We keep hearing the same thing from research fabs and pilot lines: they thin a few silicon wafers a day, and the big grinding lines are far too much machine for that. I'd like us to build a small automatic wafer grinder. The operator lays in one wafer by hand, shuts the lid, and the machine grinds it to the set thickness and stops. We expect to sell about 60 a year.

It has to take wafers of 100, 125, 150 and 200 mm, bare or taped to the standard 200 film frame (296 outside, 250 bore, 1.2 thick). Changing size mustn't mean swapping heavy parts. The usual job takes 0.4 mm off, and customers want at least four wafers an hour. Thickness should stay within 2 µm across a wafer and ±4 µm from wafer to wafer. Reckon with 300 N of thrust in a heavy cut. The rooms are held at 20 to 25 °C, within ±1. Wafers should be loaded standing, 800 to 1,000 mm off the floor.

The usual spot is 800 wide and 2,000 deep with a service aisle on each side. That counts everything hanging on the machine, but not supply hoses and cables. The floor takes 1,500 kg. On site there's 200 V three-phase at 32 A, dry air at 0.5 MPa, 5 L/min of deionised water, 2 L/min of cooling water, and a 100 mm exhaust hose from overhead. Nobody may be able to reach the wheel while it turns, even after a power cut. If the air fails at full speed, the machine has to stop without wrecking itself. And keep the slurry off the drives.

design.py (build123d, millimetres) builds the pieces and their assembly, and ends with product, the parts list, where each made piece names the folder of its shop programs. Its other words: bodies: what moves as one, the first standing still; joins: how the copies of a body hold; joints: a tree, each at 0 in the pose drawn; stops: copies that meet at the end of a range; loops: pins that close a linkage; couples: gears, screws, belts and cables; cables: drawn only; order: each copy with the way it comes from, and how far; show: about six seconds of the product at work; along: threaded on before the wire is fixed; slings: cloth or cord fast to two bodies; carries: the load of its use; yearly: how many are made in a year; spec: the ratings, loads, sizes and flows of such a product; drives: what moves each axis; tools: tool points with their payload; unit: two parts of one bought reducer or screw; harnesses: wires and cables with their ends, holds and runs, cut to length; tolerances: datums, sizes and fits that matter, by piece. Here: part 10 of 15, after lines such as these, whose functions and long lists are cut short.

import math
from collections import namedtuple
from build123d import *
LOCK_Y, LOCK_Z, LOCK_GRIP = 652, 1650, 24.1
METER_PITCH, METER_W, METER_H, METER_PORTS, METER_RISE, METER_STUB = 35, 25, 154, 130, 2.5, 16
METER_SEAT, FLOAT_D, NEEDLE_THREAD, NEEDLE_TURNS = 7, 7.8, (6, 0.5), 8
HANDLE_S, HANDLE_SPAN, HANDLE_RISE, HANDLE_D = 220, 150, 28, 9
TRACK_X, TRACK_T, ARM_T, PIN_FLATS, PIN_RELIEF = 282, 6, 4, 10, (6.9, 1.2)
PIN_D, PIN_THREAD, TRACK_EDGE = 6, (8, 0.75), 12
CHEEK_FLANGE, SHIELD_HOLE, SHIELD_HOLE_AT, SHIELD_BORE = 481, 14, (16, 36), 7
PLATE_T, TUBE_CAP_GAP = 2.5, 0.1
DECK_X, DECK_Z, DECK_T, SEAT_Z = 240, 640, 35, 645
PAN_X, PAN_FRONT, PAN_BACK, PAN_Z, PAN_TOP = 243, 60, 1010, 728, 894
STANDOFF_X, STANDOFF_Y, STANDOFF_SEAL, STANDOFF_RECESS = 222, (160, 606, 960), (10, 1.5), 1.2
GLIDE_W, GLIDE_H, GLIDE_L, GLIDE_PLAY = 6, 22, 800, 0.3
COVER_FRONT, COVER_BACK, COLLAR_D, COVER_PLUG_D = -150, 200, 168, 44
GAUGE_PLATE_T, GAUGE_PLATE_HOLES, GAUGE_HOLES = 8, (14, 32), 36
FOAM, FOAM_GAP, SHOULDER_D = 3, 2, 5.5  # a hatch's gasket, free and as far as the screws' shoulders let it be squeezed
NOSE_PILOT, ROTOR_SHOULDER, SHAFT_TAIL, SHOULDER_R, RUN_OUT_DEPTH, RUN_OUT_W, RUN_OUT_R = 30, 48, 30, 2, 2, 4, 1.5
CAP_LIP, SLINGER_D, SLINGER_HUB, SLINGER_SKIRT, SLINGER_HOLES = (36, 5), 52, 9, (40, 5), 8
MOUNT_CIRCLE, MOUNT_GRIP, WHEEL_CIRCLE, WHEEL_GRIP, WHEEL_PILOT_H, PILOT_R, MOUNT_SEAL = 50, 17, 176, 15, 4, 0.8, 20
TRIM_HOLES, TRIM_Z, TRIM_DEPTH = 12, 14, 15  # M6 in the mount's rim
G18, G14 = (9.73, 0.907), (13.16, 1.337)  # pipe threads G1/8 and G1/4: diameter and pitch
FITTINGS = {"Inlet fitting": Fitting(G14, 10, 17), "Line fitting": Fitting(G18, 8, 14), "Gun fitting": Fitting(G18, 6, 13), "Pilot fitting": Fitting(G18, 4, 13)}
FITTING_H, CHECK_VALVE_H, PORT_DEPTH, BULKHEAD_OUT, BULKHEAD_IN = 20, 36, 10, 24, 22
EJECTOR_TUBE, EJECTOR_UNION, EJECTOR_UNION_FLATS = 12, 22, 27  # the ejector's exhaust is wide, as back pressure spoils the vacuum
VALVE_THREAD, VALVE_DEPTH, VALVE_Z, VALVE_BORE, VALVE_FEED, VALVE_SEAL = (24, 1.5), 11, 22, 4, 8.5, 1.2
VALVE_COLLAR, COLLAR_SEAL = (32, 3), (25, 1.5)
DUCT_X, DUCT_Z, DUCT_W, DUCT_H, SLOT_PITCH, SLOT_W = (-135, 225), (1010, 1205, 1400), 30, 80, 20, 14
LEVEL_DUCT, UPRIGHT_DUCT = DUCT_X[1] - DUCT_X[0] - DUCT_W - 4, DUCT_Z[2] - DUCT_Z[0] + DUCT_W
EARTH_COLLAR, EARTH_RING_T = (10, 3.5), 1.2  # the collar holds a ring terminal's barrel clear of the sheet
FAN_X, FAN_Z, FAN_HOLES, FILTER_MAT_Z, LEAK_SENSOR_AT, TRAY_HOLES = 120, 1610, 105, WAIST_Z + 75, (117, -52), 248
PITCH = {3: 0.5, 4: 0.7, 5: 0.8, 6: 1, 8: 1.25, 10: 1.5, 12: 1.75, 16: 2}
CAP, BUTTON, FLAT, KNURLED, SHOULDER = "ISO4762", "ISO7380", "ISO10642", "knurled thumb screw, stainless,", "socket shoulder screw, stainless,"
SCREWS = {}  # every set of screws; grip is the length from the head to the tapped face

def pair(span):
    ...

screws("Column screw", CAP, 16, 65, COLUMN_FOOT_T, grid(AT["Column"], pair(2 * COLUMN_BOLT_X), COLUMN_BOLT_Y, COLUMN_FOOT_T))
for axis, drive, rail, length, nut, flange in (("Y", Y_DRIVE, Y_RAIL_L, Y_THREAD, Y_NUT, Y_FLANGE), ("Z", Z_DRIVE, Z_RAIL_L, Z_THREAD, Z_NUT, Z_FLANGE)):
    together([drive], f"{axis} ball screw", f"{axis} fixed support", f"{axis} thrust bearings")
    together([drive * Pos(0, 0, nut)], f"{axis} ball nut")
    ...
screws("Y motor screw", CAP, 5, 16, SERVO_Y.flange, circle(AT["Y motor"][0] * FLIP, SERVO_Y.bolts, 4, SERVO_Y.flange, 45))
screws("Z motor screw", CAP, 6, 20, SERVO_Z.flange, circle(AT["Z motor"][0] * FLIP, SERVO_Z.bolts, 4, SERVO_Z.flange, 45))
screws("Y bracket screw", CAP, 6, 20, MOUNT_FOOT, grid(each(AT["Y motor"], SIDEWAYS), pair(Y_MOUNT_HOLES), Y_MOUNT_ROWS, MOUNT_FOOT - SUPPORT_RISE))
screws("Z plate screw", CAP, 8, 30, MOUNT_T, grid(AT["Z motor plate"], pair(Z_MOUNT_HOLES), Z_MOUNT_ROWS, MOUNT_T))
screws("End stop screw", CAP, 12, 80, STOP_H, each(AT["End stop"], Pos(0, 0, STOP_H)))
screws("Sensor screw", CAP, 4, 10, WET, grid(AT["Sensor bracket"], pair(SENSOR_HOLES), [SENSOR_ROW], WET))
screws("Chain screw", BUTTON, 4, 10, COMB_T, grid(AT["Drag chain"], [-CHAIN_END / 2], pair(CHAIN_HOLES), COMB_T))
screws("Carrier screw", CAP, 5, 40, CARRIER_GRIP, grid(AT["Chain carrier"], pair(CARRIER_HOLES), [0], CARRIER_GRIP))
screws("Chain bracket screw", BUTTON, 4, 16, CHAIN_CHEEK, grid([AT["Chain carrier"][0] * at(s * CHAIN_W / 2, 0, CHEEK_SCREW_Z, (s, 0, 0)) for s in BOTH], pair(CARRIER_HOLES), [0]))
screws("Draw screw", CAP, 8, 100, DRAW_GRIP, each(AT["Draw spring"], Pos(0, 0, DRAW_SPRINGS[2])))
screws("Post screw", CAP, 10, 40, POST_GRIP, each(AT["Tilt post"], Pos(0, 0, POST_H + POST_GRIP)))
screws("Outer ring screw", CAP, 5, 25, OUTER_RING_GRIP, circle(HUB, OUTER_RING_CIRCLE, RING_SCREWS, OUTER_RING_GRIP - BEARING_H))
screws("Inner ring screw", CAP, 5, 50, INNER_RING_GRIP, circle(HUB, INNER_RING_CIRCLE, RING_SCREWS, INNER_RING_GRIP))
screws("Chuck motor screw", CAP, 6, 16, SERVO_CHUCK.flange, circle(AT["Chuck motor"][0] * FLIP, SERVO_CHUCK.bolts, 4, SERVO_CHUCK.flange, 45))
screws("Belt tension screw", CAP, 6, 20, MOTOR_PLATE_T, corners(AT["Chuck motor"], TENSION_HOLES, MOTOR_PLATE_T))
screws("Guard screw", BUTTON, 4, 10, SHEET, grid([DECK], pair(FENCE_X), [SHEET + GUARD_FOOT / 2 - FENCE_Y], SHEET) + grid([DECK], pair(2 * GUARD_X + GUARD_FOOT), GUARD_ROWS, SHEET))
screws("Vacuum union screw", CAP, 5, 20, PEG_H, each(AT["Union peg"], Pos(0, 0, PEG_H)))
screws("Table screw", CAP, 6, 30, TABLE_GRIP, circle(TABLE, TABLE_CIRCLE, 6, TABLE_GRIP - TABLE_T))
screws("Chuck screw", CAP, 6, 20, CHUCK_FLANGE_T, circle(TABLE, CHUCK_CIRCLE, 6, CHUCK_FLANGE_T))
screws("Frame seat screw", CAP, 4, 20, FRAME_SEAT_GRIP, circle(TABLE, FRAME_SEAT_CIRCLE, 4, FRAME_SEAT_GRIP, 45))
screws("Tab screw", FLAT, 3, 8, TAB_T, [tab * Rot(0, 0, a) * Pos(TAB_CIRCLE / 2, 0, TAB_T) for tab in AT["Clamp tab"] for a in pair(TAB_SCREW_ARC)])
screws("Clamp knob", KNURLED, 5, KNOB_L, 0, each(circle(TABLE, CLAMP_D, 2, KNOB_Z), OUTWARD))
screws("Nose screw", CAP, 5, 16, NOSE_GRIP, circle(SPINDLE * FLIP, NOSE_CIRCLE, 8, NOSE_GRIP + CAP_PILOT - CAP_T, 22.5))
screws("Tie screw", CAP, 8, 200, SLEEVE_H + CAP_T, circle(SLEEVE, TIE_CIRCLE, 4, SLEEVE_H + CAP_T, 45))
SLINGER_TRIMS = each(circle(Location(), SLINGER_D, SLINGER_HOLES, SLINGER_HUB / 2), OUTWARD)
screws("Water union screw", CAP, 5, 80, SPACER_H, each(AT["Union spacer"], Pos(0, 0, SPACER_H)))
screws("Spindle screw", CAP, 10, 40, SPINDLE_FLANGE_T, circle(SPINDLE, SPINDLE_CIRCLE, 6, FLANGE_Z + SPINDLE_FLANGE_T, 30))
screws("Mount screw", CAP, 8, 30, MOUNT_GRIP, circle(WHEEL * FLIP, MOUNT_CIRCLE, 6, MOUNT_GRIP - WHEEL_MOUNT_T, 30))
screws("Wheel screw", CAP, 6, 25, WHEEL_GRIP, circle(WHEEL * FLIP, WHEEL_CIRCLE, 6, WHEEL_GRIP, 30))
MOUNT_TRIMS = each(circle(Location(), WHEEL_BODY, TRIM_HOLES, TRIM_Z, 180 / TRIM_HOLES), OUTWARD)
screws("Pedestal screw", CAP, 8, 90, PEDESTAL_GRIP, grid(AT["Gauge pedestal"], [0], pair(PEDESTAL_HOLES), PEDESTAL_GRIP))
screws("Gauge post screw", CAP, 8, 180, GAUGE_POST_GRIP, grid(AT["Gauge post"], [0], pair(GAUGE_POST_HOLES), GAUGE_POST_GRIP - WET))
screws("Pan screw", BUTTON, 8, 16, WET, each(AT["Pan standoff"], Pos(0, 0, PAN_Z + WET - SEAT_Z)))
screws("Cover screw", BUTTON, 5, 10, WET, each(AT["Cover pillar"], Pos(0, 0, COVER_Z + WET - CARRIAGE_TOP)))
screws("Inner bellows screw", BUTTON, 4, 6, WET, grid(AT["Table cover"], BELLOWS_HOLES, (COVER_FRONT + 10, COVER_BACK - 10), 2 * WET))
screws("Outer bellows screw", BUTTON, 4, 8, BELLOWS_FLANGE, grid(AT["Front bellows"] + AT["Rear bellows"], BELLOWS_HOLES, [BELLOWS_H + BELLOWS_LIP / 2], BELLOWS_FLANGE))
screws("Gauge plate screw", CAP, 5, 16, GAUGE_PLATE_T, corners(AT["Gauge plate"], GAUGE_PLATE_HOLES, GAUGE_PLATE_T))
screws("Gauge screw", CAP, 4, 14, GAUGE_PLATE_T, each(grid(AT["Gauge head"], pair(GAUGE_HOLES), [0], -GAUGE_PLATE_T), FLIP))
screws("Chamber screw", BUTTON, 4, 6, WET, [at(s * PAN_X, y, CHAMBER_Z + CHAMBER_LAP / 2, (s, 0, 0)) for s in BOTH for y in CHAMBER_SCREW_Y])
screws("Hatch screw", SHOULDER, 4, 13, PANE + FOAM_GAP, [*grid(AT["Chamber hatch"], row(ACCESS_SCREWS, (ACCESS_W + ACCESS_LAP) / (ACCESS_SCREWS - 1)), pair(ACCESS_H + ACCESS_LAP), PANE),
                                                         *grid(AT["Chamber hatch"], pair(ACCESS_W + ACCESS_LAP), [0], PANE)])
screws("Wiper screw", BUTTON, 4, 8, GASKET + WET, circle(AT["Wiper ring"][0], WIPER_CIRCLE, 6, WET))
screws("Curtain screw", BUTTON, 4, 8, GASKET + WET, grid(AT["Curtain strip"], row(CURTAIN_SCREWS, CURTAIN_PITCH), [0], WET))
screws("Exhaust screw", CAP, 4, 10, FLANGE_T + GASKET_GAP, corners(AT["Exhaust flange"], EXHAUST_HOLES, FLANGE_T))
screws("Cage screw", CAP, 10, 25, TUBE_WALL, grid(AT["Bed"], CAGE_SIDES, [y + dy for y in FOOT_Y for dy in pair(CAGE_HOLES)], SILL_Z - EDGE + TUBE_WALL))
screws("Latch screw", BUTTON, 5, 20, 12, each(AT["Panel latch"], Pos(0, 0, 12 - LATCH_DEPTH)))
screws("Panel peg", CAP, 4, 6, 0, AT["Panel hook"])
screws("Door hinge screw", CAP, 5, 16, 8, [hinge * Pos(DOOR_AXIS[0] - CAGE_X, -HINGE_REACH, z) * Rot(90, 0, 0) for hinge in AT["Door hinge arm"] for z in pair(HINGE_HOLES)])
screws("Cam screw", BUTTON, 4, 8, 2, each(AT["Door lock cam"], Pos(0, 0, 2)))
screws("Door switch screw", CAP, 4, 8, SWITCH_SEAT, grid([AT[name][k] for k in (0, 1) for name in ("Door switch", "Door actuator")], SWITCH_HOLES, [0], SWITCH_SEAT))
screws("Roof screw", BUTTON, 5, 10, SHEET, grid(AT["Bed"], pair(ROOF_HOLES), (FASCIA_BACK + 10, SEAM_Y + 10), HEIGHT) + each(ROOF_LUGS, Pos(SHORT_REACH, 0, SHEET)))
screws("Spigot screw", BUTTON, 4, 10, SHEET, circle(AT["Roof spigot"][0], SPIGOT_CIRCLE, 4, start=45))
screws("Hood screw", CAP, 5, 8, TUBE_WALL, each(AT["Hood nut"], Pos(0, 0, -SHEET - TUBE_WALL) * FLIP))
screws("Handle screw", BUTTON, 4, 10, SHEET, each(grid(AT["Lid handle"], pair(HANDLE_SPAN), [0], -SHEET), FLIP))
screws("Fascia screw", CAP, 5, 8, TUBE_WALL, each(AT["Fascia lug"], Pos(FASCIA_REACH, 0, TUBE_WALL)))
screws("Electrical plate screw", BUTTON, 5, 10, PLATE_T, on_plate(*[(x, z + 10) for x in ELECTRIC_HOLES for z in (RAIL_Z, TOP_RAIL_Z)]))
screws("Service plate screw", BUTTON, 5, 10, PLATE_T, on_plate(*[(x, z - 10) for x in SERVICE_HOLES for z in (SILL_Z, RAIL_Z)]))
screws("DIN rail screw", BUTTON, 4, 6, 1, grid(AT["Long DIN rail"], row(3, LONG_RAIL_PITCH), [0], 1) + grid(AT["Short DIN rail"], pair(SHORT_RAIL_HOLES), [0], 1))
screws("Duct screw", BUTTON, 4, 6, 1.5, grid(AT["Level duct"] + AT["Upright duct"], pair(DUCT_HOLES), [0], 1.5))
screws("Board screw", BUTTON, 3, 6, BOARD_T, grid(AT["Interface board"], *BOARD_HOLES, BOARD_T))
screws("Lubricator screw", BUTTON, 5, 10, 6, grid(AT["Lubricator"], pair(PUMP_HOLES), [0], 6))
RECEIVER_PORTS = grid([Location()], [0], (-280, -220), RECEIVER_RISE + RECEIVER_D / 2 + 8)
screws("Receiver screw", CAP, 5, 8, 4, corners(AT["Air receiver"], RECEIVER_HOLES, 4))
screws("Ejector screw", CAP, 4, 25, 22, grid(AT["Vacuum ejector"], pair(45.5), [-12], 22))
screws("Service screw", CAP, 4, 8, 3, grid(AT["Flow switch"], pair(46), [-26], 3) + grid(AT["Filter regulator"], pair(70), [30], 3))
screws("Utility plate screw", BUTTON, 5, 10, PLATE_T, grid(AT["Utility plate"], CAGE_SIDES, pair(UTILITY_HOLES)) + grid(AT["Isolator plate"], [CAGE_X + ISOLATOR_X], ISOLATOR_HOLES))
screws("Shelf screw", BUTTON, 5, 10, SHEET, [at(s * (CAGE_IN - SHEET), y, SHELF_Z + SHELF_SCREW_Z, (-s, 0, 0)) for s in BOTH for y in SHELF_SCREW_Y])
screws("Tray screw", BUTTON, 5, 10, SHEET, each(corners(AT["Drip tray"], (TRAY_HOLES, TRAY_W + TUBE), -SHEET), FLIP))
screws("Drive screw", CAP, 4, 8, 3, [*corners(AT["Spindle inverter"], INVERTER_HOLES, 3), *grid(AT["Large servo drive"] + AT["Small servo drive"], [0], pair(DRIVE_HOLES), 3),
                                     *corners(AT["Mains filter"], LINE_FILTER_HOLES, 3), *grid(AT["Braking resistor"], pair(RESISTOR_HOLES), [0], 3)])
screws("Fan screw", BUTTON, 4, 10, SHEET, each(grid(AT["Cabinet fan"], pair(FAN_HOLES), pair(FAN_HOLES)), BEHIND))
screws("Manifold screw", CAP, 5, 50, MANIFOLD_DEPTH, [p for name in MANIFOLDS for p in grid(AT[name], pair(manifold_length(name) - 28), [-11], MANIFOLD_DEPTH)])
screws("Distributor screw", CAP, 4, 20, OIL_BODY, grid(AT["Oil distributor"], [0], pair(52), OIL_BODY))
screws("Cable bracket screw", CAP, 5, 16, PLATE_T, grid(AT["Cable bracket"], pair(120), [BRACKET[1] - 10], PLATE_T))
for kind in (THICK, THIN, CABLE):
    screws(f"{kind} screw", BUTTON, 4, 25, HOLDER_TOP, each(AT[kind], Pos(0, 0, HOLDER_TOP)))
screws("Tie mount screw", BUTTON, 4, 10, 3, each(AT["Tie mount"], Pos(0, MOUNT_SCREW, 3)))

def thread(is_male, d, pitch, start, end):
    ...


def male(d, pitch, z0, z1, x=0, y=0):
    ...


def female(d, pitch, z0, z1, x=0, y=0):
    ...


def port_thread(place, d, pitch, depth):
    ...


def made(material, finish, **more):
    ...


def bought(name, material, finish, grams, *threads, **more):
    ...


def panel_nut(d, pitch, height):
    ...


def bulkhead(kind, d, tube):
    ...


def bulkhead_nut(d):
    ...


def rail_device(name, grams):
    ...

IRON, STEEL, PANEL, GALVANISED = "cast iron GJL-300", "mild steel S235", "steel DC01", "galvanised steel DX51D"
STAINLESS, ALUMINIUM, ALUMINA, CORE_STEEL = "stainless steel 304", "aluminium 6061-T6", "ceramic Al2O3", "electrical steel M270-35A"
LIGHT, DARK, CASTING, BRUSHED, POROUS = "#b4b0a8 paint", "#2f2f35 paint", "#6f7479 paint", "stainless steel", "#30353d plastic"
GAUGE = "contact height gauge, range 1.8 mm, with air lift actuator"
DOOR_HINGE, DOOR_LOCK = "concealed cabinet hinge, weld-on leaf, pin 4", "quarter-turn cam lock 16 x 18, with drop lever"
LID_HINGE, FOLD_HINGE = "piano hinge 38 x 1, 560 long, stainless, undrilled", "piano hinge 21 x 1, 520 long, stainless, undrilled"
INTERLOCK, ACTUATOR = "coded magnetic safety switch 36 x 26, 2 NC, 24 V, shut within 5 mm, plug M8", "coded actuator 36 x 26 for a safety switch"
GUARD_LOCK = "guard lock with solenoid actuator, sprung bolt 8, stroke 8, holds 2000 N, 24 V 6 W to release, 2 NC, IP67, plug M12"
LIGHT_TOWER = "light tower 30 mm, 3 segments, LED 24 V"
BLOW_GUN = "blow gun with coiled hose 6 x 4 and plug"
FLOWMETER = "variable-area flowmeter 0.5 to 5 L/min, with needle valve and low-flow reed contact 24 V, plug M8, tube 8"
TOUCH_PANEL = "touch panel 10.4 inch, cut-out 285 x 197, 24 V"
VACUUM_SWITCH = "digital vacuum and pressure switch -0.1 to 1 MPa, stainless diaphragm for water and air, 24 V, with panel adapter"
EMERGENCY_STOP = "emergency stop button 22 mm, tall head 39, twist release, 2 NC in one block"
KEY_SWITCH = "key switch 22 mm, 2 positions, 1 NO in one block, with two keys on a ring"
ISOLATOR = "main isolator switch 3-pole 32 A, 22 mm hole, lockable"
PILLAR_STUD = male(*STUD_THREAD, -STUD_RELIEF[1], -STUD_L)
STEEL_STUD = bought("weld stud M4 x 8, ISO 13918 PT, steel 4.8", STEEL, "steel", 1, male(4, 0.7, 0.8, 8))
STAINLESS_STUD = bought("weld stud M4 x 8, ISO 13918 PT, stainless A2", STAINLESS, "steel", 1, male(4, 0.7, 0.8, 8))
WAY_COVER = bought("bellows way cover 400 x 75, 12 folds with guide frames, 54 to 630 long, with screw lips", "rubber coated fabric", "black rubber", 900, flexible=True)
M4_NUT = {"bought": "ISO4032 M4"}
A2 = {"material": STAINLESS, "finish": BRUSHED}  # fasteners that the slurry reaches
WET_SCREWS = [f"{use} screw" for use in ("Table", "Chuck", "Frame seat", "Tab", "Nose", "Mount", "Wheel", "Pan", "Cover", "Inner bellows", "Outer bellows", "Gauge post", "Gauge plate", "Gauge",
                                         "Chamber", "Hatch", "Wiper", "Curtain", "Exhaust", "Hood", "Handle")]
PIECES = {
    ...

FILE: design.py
    "Slinger": made(STAINLESS, BRUSHED, threads=[port_thread(hole, 4, PITCH[4], (SLINGER_D - SHAFT_TAIL) / 2) for hole in SLINGER_TRIMS]),
    "Slinger screw": {"bought": "ISO4026 M4x8", **A2},
    "Balance screw": {"bought": "ISO4026 M6x8", **A2},
    "Wheel mount": made("stainless steel 420", "ground steel", threads=[port_thread(hole, 6, PITCH[6], TRIM_DEPTH - 2) for hole in MOUNT_TRIMS]),
    "Mount plug": {"bought": "ISO4026 M5x6", **A2},
    "Mount O-ring": {"bought": f"ORING {MOUNT_SEAL}x2"},
    "Wheel body": made(ALUMINIUM, "aluminium"),
    "Diamond segment": bought("resin-bonded diamond segment 20 x 4 x 7, 2000 grit", "diamond in phenolic resin", "#8a5a2b plastic", 1.5),
    # Wet chamber
    "Pan standoff": made("stainless steel 303", BRUSHED, threads=[PILLAR_STUD, female(8, 1.25, PAN_Z - SEAT_Z - STANDOFF_RECESS, PAN_Z - SEAT_Z - 17)]),
    "Standoff O-ring": {"bought": "ORING {}x{}".format(*STANDOFF_SEAL)},
    "Sheet nut": {"bought": "CLINCH M4"},  # the hardened stainless kind, as are the hood's
    "Drain pan": made(STAINLESS, BRUSHED),
    "Pan front": made(STAINLESS, BRUSHED),
    "Pan back": made(STAINLESS, BRUSHED),
    "Coaming": made(STAINLESS, BRUSHED),
    "Bellows glide": bought(f"clip-on wear strip {GLIDE_W} x {GLIDE_H} for sheet 2, cut to {GLIDE_L}", "UHMW-PE", "white plastic", 110),
    "Drain stub": made(STAINLESS, BRUSHED),
    "Drain hose": bought("drain hose, bore 32, 1 m", "rubber EPDM", "grey rubber", 450),
    "Hose clip": bought("worm-drive hose clip 32 to 50", "stainless steel", "steel", 20),
    "Cover pillar": made("stainless steel 303", BRUSHED, threads=[PILLAR_STUD]),
    "Table cover": made(STAINLESS, BRUSHED),
    "Cover collar": made(STAINLESS, BRUSHED),
    "Cover plug": bought(f"blind grommet for a hole of {COVER_PLUG_D} in sheet 2", "rubber EPDM", "black rubber", 11),
    "Cover end": made(STAINLESS, BRUSHED),
    "Front bellows": WAY_COVER,
    "Rear bellows": WAY_COVER,
    "Gauge pedestal": made("stainless steel 303", BRUSHED),
    "Gauge post": made("stainless steel 303", BRUSHED),
    "Gauge plate": made(STAINLESS, BRUSHED),
    "Gauge head": bought(GAUGE, "stainless steel", "steel", 320, *[female(4, 0.7, 0, 8, x) for x in pair(GAUGE_HOLES)]),
    "Gauge probe": bought(GAUGE, "stainless steel", "steel", 35),
    "Chamber shell": made(STAINLESS, BRUSHED),
    "Chamber front": made(STAINLESS, BRUSHED),
    "Chamber back": made(STAINLESS, BRUSHED),
    "Chamber hatch": made("PC", "clear"),
    "Hatch gasket": made("foam", "black rubber"),
    "Spindle wiper": made("rubber EPDM", "black rubber"),
    "Wiper ring": made(STAINLESS, BRUSHED),
    "Splash curtain": made("rubber EPDM", "black rubber"),
    "Curtain strip": made(STAINLESS, BRUSHED),
    "Coolant nozzle": made(STAINLESS, BRUSHED),
    "Nozzle union": bulkhead("compression", 16, 8),
    "Probe union": bulkhead("push-in", 12, 4),
    "Probe union nut": bulkhead_nut(12),
    "Leak union": bulkhead("push-in", 14, 6),
    "Leak union nut": bulkhead_nut(14),
    "Ejector union": bulkhead("push-in", EJECTOR_UNION, EJECTOR_TUBE),
    "Ejector union nut": bulkhead_nut(EJECTOR_UNION),
    "Gauge gland": bought("cable gland M12 x 1.5, with an insert for two cables of 3", "brass, nickel plated", "nickel", 10, male(12, 1.5, 0, -7)),
    "Gauge gland nut": bought("lock nut M12 x 1.5 for cable glands", "brass, nickel plated", "nickel", 1.5, female(12, 1.5, 0, 3)),
    "Exhaust gasket": made("rubber EPDM", "black rubber"),
    "Exhaust flange": made(STAINLESS, BRUSHED),
    "Exhaust pipe": made(STAINLESS, BRUSHED),
    # Cage
    "Sill": made(STEEL, LIGHT),
    "Front post": made(STEEL, LIGHT),
    "Middle post": made(STEEL, LIGHT),
    "Rear post": made(STEEL, LIGHT),
    "Fascia post": made(STEEL, LIGHT),
    "Waist rail": made(STEEL, LIGHT),
    "Top rail": made(STEEL, LIGHT),
    "Rear rail": made(STEEL, LIGHT),
    "End cross tube": made(STEEL, LIGHT),
    "Plate cross tube": made(STEEL, LIGHT),
    "Roof cross tube": made(STEEL, LIGHT),
    "Short lug": made(STEEL, LIGHT),
    "Long lug": made(STEEL, LIGHT),
    "Stay lug": made(STEEL, LIGHT),
    "Gland gusset": made(STEEL, LIGHT),
    "Tube cap": made(STEEL, LIGHT),
    "Earth stud": bought("earthing weld stud M6 x 12 with a contact collar 10 x 3.5, steel 4.8, copper plated", STEEL, "copper", 4, male(6, 1, EARTH_COLLAR[1], 12)),
    "Earth nut": {"bought": "ISO4032 M6"},
    # Panels, doors and roof
    "Left front panel": made(PANEL, LIGHT),
    "Right front panel": made(PANEL, LIGHT),
    "Left rear panel": made(PANEL, LIGHT),
    "Right rear panel": made(PANEL, LIGHT),
    "Left upper panel": made(PANEL, LIGHT),
    "Right upper panel": made(PANEL, LIGHT),
    "Front panel": made(PANEL, LIGHT),
    "Lower back panel": made(PANEL, LIGHT),
    "Upper back panel": made(PANEL, LIGHT),
    "Panel hook": made(PANEL, LIGHT),
    "Panel latch": bought("flush screw latch 20 x 34, grip 20", "zinc die-cast", "#2a2826 paint", 45),
    "Front hatch": made(PANEL, LIGHT),
    "Hatch backing": made(PANEL, LIGHT),
    "Hatch stud": STEEL_STUD,
    "Hatch nut": M4_NUT,
    "Panel key plug": bought("key cylinder M12 x 1 for a flush latch", "zinc die-cast", "chrome", 12, male(12, 1, 0, -12)),
    "Key plug nut": panel_nut(12, 1, 3),
    "Left door": made(PANEL, LIGHT),
    "Right door": made(PANEL, LIGHT),
    "Door stiffener": made(PANEL, LIGHT),
    "Door hinge arm": bought(DOOR_HINGE, STEEL, "zinc steel", 125),
    "Door hinge leaf": bought(DOOR_HINGE, STEEL, "steel", 10),
    "Door lock": bought(DOOR_LOCK, "zinc die-cast", "chrome", 28, male(16, 1, 0, -18)),
    "Door lock plug": bought(DOOR_LOCK, "zinc die-cast", "chrome", 28, female(4, 0.7, -LOCK_GRIP - 1.8, 8 - LOCK_GRIP)),
    "Door lock cam": bought("straight lock cam 28 with lead-in ramps, square 6", "zinc steel", "zinc steel", 6),
    "Door lock nut": panel_nut(16, 1, 3),
    "Door buffer": bought("self-adhesive rubber buffer 20 x 13.5", "rubber", "black rubber", 4),
    "Door seal": bought("self-adhesive EPDM foam strip 12 x 4, cut to 850", "EPDM foam", "black rubber", 5),
    "Door switch": bought(INTERLOCK, "pa6-gf30", "red plastic", 30),
    "Door actuator": bought(ACTUATOR, "pa6-gf30", "red plastic", 25),
    "Actuator pad": made(STEEL, LIGHT),
    "Roof": made(PANEL, LIGHT),
    "Side roof seal": bought("self-adhesive EPDM foam strip 25 x 10, cut to 1174", "EPDM foam", "black rubber", 38),
    "Rear roof seal": bought("self-adhesive EPDM foam strip 25 x 10, cut to 594", "EPDM foam", "black rubber", 19),
    "Tower body": bought(LIGHT_TOWER, "aluminium", "aluminium", 160, male(22, 1.5, 0, -14)),
    "Green lens": bought(LIGHT_TOWER, "pc", "#0c8a4a plastic", 18),
    "Amber lens": bought(LIGHT_TOWER, "pc", "#d9791a plastic", 18),
    "Red lens": bought(LIGHT_TOWER, "pc", "#9c1616 plastic", 18),
    "Tower cap": bought(LIGHT_TOWER, "pc", "chrome", 6),
    "Tower nut": panel_nut(22, 1.5, 5),
    "Roof spigot": made("acetal (POM)", "white plastic"),
    "Exhaust duct": bought("corrugated exhaust hose 100 with cuff", "rubber TPE", "#d6cdc2 plastic", 520),
    "Duct clip": bought("worm-drive hose clip 90 to 110", "stainless steel", "steel", 32),
    "Exhaust sleeve": bought("soft hose, bore 63.5, cut to 190", "rubber EPDM", "black rubber", 200),
    "Sleeve clip": bought("worm-drive hose clip 60 to 80", "stainless steel", "steel", 26),
    # Hood and lid
    "Hood": made(STAINLESS, BRUSHED),
    "Left hood cheek": made(STAINLESS, BRUSHED),
    "Right hood cheek": made(STAINLESS, BRUSHED),
    "Splash shield": made(STAINLESS, BRUSHED),
    "Shield grommet": bought(f"grommet for a hole of {SHIELD_HOLE} in sheet 1.5, bore {SHIELD_BORE}", "rubber EPDM", "black rubber", 1),
    "Shield plug": bought(f"blind grommet for a hole of {SHIELD_HOLE} in sheet 1.5", "rubber EPDM", "black rubber", 1),
    "Lid track": made(STAINLESS, BRUSHED),
    "Front lid leaf": made(STAINLESS, BRUSHED),
    "Rear lid leaf": made(STAINLESS, BRUSHED),
    "Lid arm": made(STAINLESS, BRUSHED, threads=[thread(False, *PIN_THREAD, (-ARM_T / 2, 0, 0), (ARM_T / 2, 0, 0))]),
    "Guide pin": made("phosphor bronze", "bronze", threads=[male(*PIN_THREAD, -PIN_RELIEF[1], -ARM_T)]),
    "Lid hinge fixed leaf": bought(LID_HINGE, STAINLESS, BRUSHED, 160),
    "Lid hinge moving leaf": bought(LID_HINGE, STAINLESS, BRUSHED, 110),
    "Fold hinge rear leaf": bought(FOLD_HINGE, STAINLESS, BRUSHED, 78),
    "Fold hinge front leaf": bought(FOLD_HINGE, STAINLESS, BRUSHED, 55),
    "Window": made("PC", "clear"),
    "Window gasket": made("rubber EPDM", "black rubber"),
    "Window stud": STAINLESS_STUD,
    "Window nut": {**M4_NUT, **A2},
    "Lid handle": bought("bow handle 9, centres 150, M4", STAINLESS, "chrome", 95, *[female(4, 0.7, 0, 11, x) for x in pair(HANDLE_SPAN)]),
    "Lid switch": bought(INTERLOCK, "pa6-gf30", "red plastic", 30),
    "Lid actuator": bought(ACTUATOR, "pa6-gf30", "red plastic", 25),
    "Lid switch stud": STAINLESS_STUD,
    "Lid switch nut": {**M4_NUT, **A2},
    "Lid lock": bought(GUARD_LOCK, "pa6-gf30", "red plastic", 190),
    "Lid lock bolt": bought(GUARD_LOCK, STAINLESS, "steel", 11),
    "Lid lock stud": bought("weld stud M5 x 10, ISO 13918 PT, stainless A2", STAINLESS, "steel", 2, male(5, 0.8, 0.8, 10)),
    "Lid lock nut": {"bought": "ISO4032 M5", **A2},
    "Lid keeper": made(STAINLESS, BRUSHED),
    "Hood nut": {"bought": "CLINCH M5"},
    "Gun clip": bought("spring tool clip 20, stainless", "stainless steel", "steel", 9),
    "Gun clip stud": STAINLESS_STUD,
    "Gun clip nut": {**M4_NUT, **A2},
    "Air gun": bought(BLOW_GUN, "acetal", "black plastic", 90),
    "Coiled hose": bought(BLOW_GUN, "rubber PU", "black rubber", 80),
    "Hose plug": bought(BLOW_GUN, "brass, nickel plated", "nickel", 25),
    # Fascia and controls
    "Fascia": made(PANEL, DARK),
    "Fascia cheek": made(PANEL, DARK),
    "Fascia lug": made(STEEL, DARK),
    "Meter recess": made(STAINLESS, BRUSHED),
    "Recess stud": STEEL_STUD,
    "Recess nut": M4_NUT,
    "Flowmeter": bought(FLOWMETER, "pvc", "white plastic", 90, *[male(12, 1, 0, -METER_STUB, 0, y) for y in pair(METER_PORTS)], female(*NEEDLE_THREAD, 24, 10, 0, -METER_PORTS / 2)),
    "Flowmeter tube": bought(FLOWMETER, "glass", "clear", 35),
    "Flowmeter float": bought(FLOWMETER, STAINLESS, "steel", 2),
    "Flowmeter knob": bought(FLOWMETER, "abs", "#3a1420 plastic", 6, male(*NEEDLE_THREAD, 24, 14, 0, -METER_PORTS / 2)),
    "Flowmeter nut": panel_nut(12, 1, 3),
    "Touch panel": bought(TOUCH_PANEL, "pc-abs v0", "#4a4749 plastic", 1800),
    "Touch glass": bought(TOUCH_PANEL, "glass", "#7c7b7d plastic", 130),
    "Touch panel clamp": bought("rear clip frame for a touch panel, cut-out 285 x 197", "pa6-gf30", "black plastic", 55),
    "Vacuum readout": bought(VACUUM_SWITCH, "pbt", "white plastic", 45),
    "Readout display": bought(VACUUM_SWITCH, "glass", "#6b6b69 plastic", 1),
    "Readout clamp": bought("rear clip for a panel instrument, cut-out 36 x 36", "pbt", "white plastic", 8),
    "Stop legend": bought("emergency stop legend disc 72, for a 22 mm hole", "pvc", "#e0b81e plastic", 5),
    "Stop switch": bought(EMERGENCY_STOP, "pa6", "black plastic", 42, male(22, 1.5, 0, -14)),
    "Stop button": bought(EMERGENCY_STOP, "pa6", "#d8301e plastic", 14),
    "Key switch": bought(KEY_SWITCH, "pa6", "black plastic", 32, male(22, 1.5, 0, -14)),
    "Key": bought(KEY_SWITCH, "zinc alloy", "chrome", 36),
    "Switch nut": panel_nut(22, 1.5, 5),
    "Power lamp": bought("signal lamp 16 mm, LED, 24 V AC/DC, green, screw terminals", "pc", "#3fb54a plastic", 12, male(16, 1, 0, -14)),
    "Lamp nut": panel_nut(16, 1, 3),
    # Electrical bay and services
    "Electrical plate": made(GALVANISED, "zinc steel"),
    "Service plate": made(GALVANISED, "zinc steel"),
    "Utility plate": made(STAINLESS, BRUSHED),
    "Isolator plate": made(GALVANISED, "zinc steel"),
    "Isolator": bought(ISOLATOR, "PA6-GF30 V0", "grey plastic", 160, female(22, 1.5, -PLATE_T, -16)),
    "Isolator handle": bought(ISOLATOR, "pa6", "red plastic", 60, male(22, 1.5, 0, -14)),
    "Mains filter": bought("three-phase EMC filter 250 V 40 A, 120 x 92 x 56, with finger-safe terminals", "steel", "nickel", 750),
    "Braking resistor": bought("aluminium-housed braking resistor 50 ohm 150 W, 200 x 40 x 20, with leads", "aluminium", "aluminium", 300),
    "Mains gland": bought("cable gland M25 x 1.5, cable 11 to 17", "brass, nickel plated", "nickel", 60, male(25, 1.5, 0, -10)),
    "Gland nut": panel_nut(25, 1.5, 4),
    "Bulkhead union": bulkhead("push-in", 20, 10),
    "Small bulkhead union": bulkhead("push-in", 16, 8),
    "Bulkhead nut": bulkhead_nut(20),
    "Small bulkhead nut": bulkhead_nut(16),
    "Spindle inverter": bought("frequency inverter 5.5 kW, 200 V, 25 A, 150 x 232 x 232, with safe standstill output and 24 V back-up", "pc-abs v0 on an aluminium sink", "dark grey plastic", 3600),
    "Large servo drive": bought("servo drive 0.75 kW, 200 V, 5.5 A, 70 x 168 x 180", "pc-abs v0 on an aluminium sink", "dark grey plastic", 1600),
    "Small servo drive": bought("servo drive 0.4 kW, 200 V, 2.8 A, 40 x 168 x 170", "pc-abs v0 on an aluminium sink", "dark grey plastic", 1000),
    "Long DIN rail": bought("top-hat rail 35 x 7.5, 320 long", "zinc steel", "zinc steel", 112),
    "Short DIN rail": bought("top-hat rail 35 x 7.5, 220 long", "zinc steel", "zinc steel", 78),
    "Level duct": bought(f"slotted wiring duct {DUCT_W} x {DUCT_H}, {LEVEL_DUCT} long", "PVC", "grey plastic", 70),
    "Upright duct": bought(f"slotted wiring duct {DUCT_W} x {DUCT_H}, {UPRIGHT_DUCT} long", "PVC", "grey plastic", 85),
    "Level duct lid": bought(f"snap-on lid for wiring duct 30, {LEVEL_DUCT} long", "PVC", "grey plastic", 24),
    "Upright duct lid": bought(f"snap-on lid for wiring duct 30, {UPRIGHT_DUCT} long", "PVC", "grey plastic", 31),
    "Main breaker": rail_device("earth-leakage circuit breaker 3-pole 32 A 30 mA 240 V", 330),
    "Servo breaker": rail_device("circuit breaker 3-pole C10 400 V", 330),
    "Control breaker": rail_device("circuit breaker 2-pole C6 400 V", 220),
    "Contactor": rail_device("contactor 3-pole 25 A, coil 24 V DC", 254),
    "Safety relay": rail_device("safety relay 24 V", 180),
    "Power supply": rail_device("rail power supply 24 V 5 A 120 W", 432),
    "Controller": rail_device("PLC with motion bus, 14 in, 10 out, one of them a volt-free relay contact 2 A, 2 analogue in, 130 wide, 24 V", 520),
    "IO module": rail_device("PLC expansion module, 16 in, 16 out, with adapter for a 26-way ribbon, 70 wide, 24 V", 300),
    "Supply terminals": rail_device("row of 12 rail terminals 4 mm2 32 A, bridged in two groups", 120),
    "Earth terminals": rail_device("row of 6 earth terminals 6 mm2, with feet that bond to the rail", 130),
    "Rail end clamp": bought("end clamp for a 35 mm rail, 8 wide, screw type", "pa6", "grey plastic", 12, female(4, 0.7, 5.5, 24, 0, 15)),
    "Rail clamp screw": {"bought": "ISO4026 M4x16"},
    "Interface board": made("FR4", "green plastic"),
    "Board standoff": bought("hexagon standoff M3 x 10, male and female", "brass, nickel plated", "nickel", 2, male(3, 0.5, 0, -5), female(3, 0.5, 10, 4)),
    "Cabinet fan": bought("fan 120 x 25, 24 V 5 W, with threaded inserts", "pbt", "black plastic", 170, *[female(4, 0.7, 0, 12, x, y) for x in pair(FAN_HOLES) for y in pair(FAN_HOLES)]),
    "Vent filter": bought("dust filter mat 236 x 72 x 6, 30 ppi, with a self-adhesive rim", "foam", "black plastic", 4),
    "Lubricator": bought("wall-mounted lubrication pump with timer, 2 L, 24 V 10 W, 15 bar, with level switch", "aluminium and clear abs", "grey", 2500),
    "Filter regulator": bought("filter-regulator 0.3 um with gauge, tube 10, 1700 L/min", "aluminium, zinc and pc", "grey", 480),
    "Air receiver": bought("air receiver 6.7 L, 120 x 680, 11 bar, two ports G1/8, on two feet", "aluminium", "aluminium", 2400, *[port_thread(mouth, *G18, PORT_DEPTH) for mouth in RECEIVER_PORTS]),
    "Check valve": bought("push-in non-return valve G1/8 with seal, tube 8, flow toward the thread", "brass, nickel plated", "nickel", 28, male(*G18, 0, -5)),
    "Receiver fitting": bought("push-in fitting G1/8 with seal, tube 8", "stainless steel", "steel", 16, male(*G18, 0, -5)),
    "Air valve": bought("screw-in solenoid valve 3/2 for air, M24 x 1.5, seat 4, 24 V DC 3 W, closed at rest", "brass, nickel plated", "black plastic", 150, male(*VALVE_THREAD, 0, -6)),
    "Vacuum ejector": bought(f"vacuum ejector for wet air, nozzle 1.5, -90 kPa, tube 8, exhaust {EJECTOR_TUBE}", "stainless steel", "steel", 260),
    "Water valve": bought("screw-in solenoid valve 2/2 for water, air and vacuum, balanced poppet tight both ways, M24 x 1.5, seat 4, 24 V DC 7 W, closed at rest", "stainless steel", "black plastic", 160, male(*VALVE_THREAD, 0, -6)),
    "Pressure switch": bought("air pressure switch 0 to 1 MPa, G1/8, PNP 24 V, with leads", "stainless steel", "steel", 70, male(*G18, 0, -6)),
    "Valve O-ring": {"bought": "ORING 5x1.5"},
    "Collar O-ring": {"bought": "ORING {}x{}".format(*COLLAR_SEAL)},
    "Drip tray": made(STAINLESS, BRUSHED),
    "Tray end": made(STAINLESS, BRUSHED),
    "Splash shelf": made(GALVANISED, "zinc steel"),
    "Tray stud": STAINLESS_STUD,
    "Leak sensor": bought("optical liquid leak sensor 28 x 12, PNP 24 V", "PP", "white plastic", 25),
    "Leak sensor nut": {**M4_NUT, **A2},
    "Flow switch": bought("water flow switch 0.5 to 4 L/min, tube 8, PNP 24 V", "pps", "light grey plastic", 150),
    "Air manifold": made(ALUMINIUM, "aluminium"),
    "Chuck manifold": made(STAINLESS, BRUSHED),
    "Water manifold": made(STAINLESS, BRUSHED),
    "Gallery plug": bought("screw plug G1/8 with seal, hexagon socket", STAINLESS, "steel", 6, male(*G18, 0, -6)),
    **{name: bought(f"push-in fitting {'G1/4' if size == G14 else 'G1/8'} with seal, tube {tube}", "stainless steel", "steel", 2 * tube, male(*size, 0, -5)) for name, (size, tube, _) in FITTINGS.items()},
    "Oil distributor": bought("piston distributor for oil, 5 outlets of 0.1 cm3, tube 4", "brass", "brass", 110),
    **{f"{a} oil elbow": bought("push-in elbow M6, tube 4, swivelling, for oil to 30 bar", "brass, nickel plated", "nickel", 9, male(6, 1, 0, -5)) for a in "YZ"},
    "Hose holder": bought("twin snap-in clip for tube 8", "PA6", "black plastic", 5),
    "Tube holder": bought("twin snap-in clip for tube 4", "PA6", "black plastic", 6),
    "Cable holder": bought("twin snap-in clip for cable 7", "PA6", "black plastic", 5),
    "Cable bracket": made("galvanised steel DX51D", "zinc steel"),
    "Tie mount": bought("screw-on cable tie mount M4, tie 4.8", "PA6", "white plastic", 1),
    "Tie pad": bought("self-adhesive cable tie mount 19 x 19, tie 4.8", "PA6", "white plastic", 1.5),
    **{name: bought(f"{KNURLED} M{d} x {length}", STAINLESS, "steel", 12, male(d, PITCH[d], 0, -length)) if standard == KNURLED
       else bought(f"{SHOULDER} M{d}, shoulder {SHOULDER_D} x {grip}", STAINLESS, "steel", 3.5, male(d, PITCH[d], -grip, -length)) if standard == SHOULDER
       else {"bought": f"{standard} M{d}x{length}", **(A2 if name in WET_SCREWS else {})} for name, (standard, d, length, grip) in SCREWS.items()},
}
for name, entry in PIECES.items():
    if "bought" not in entry:
        entry.setdefault("folder", name.lower().replace(" ", "_"))
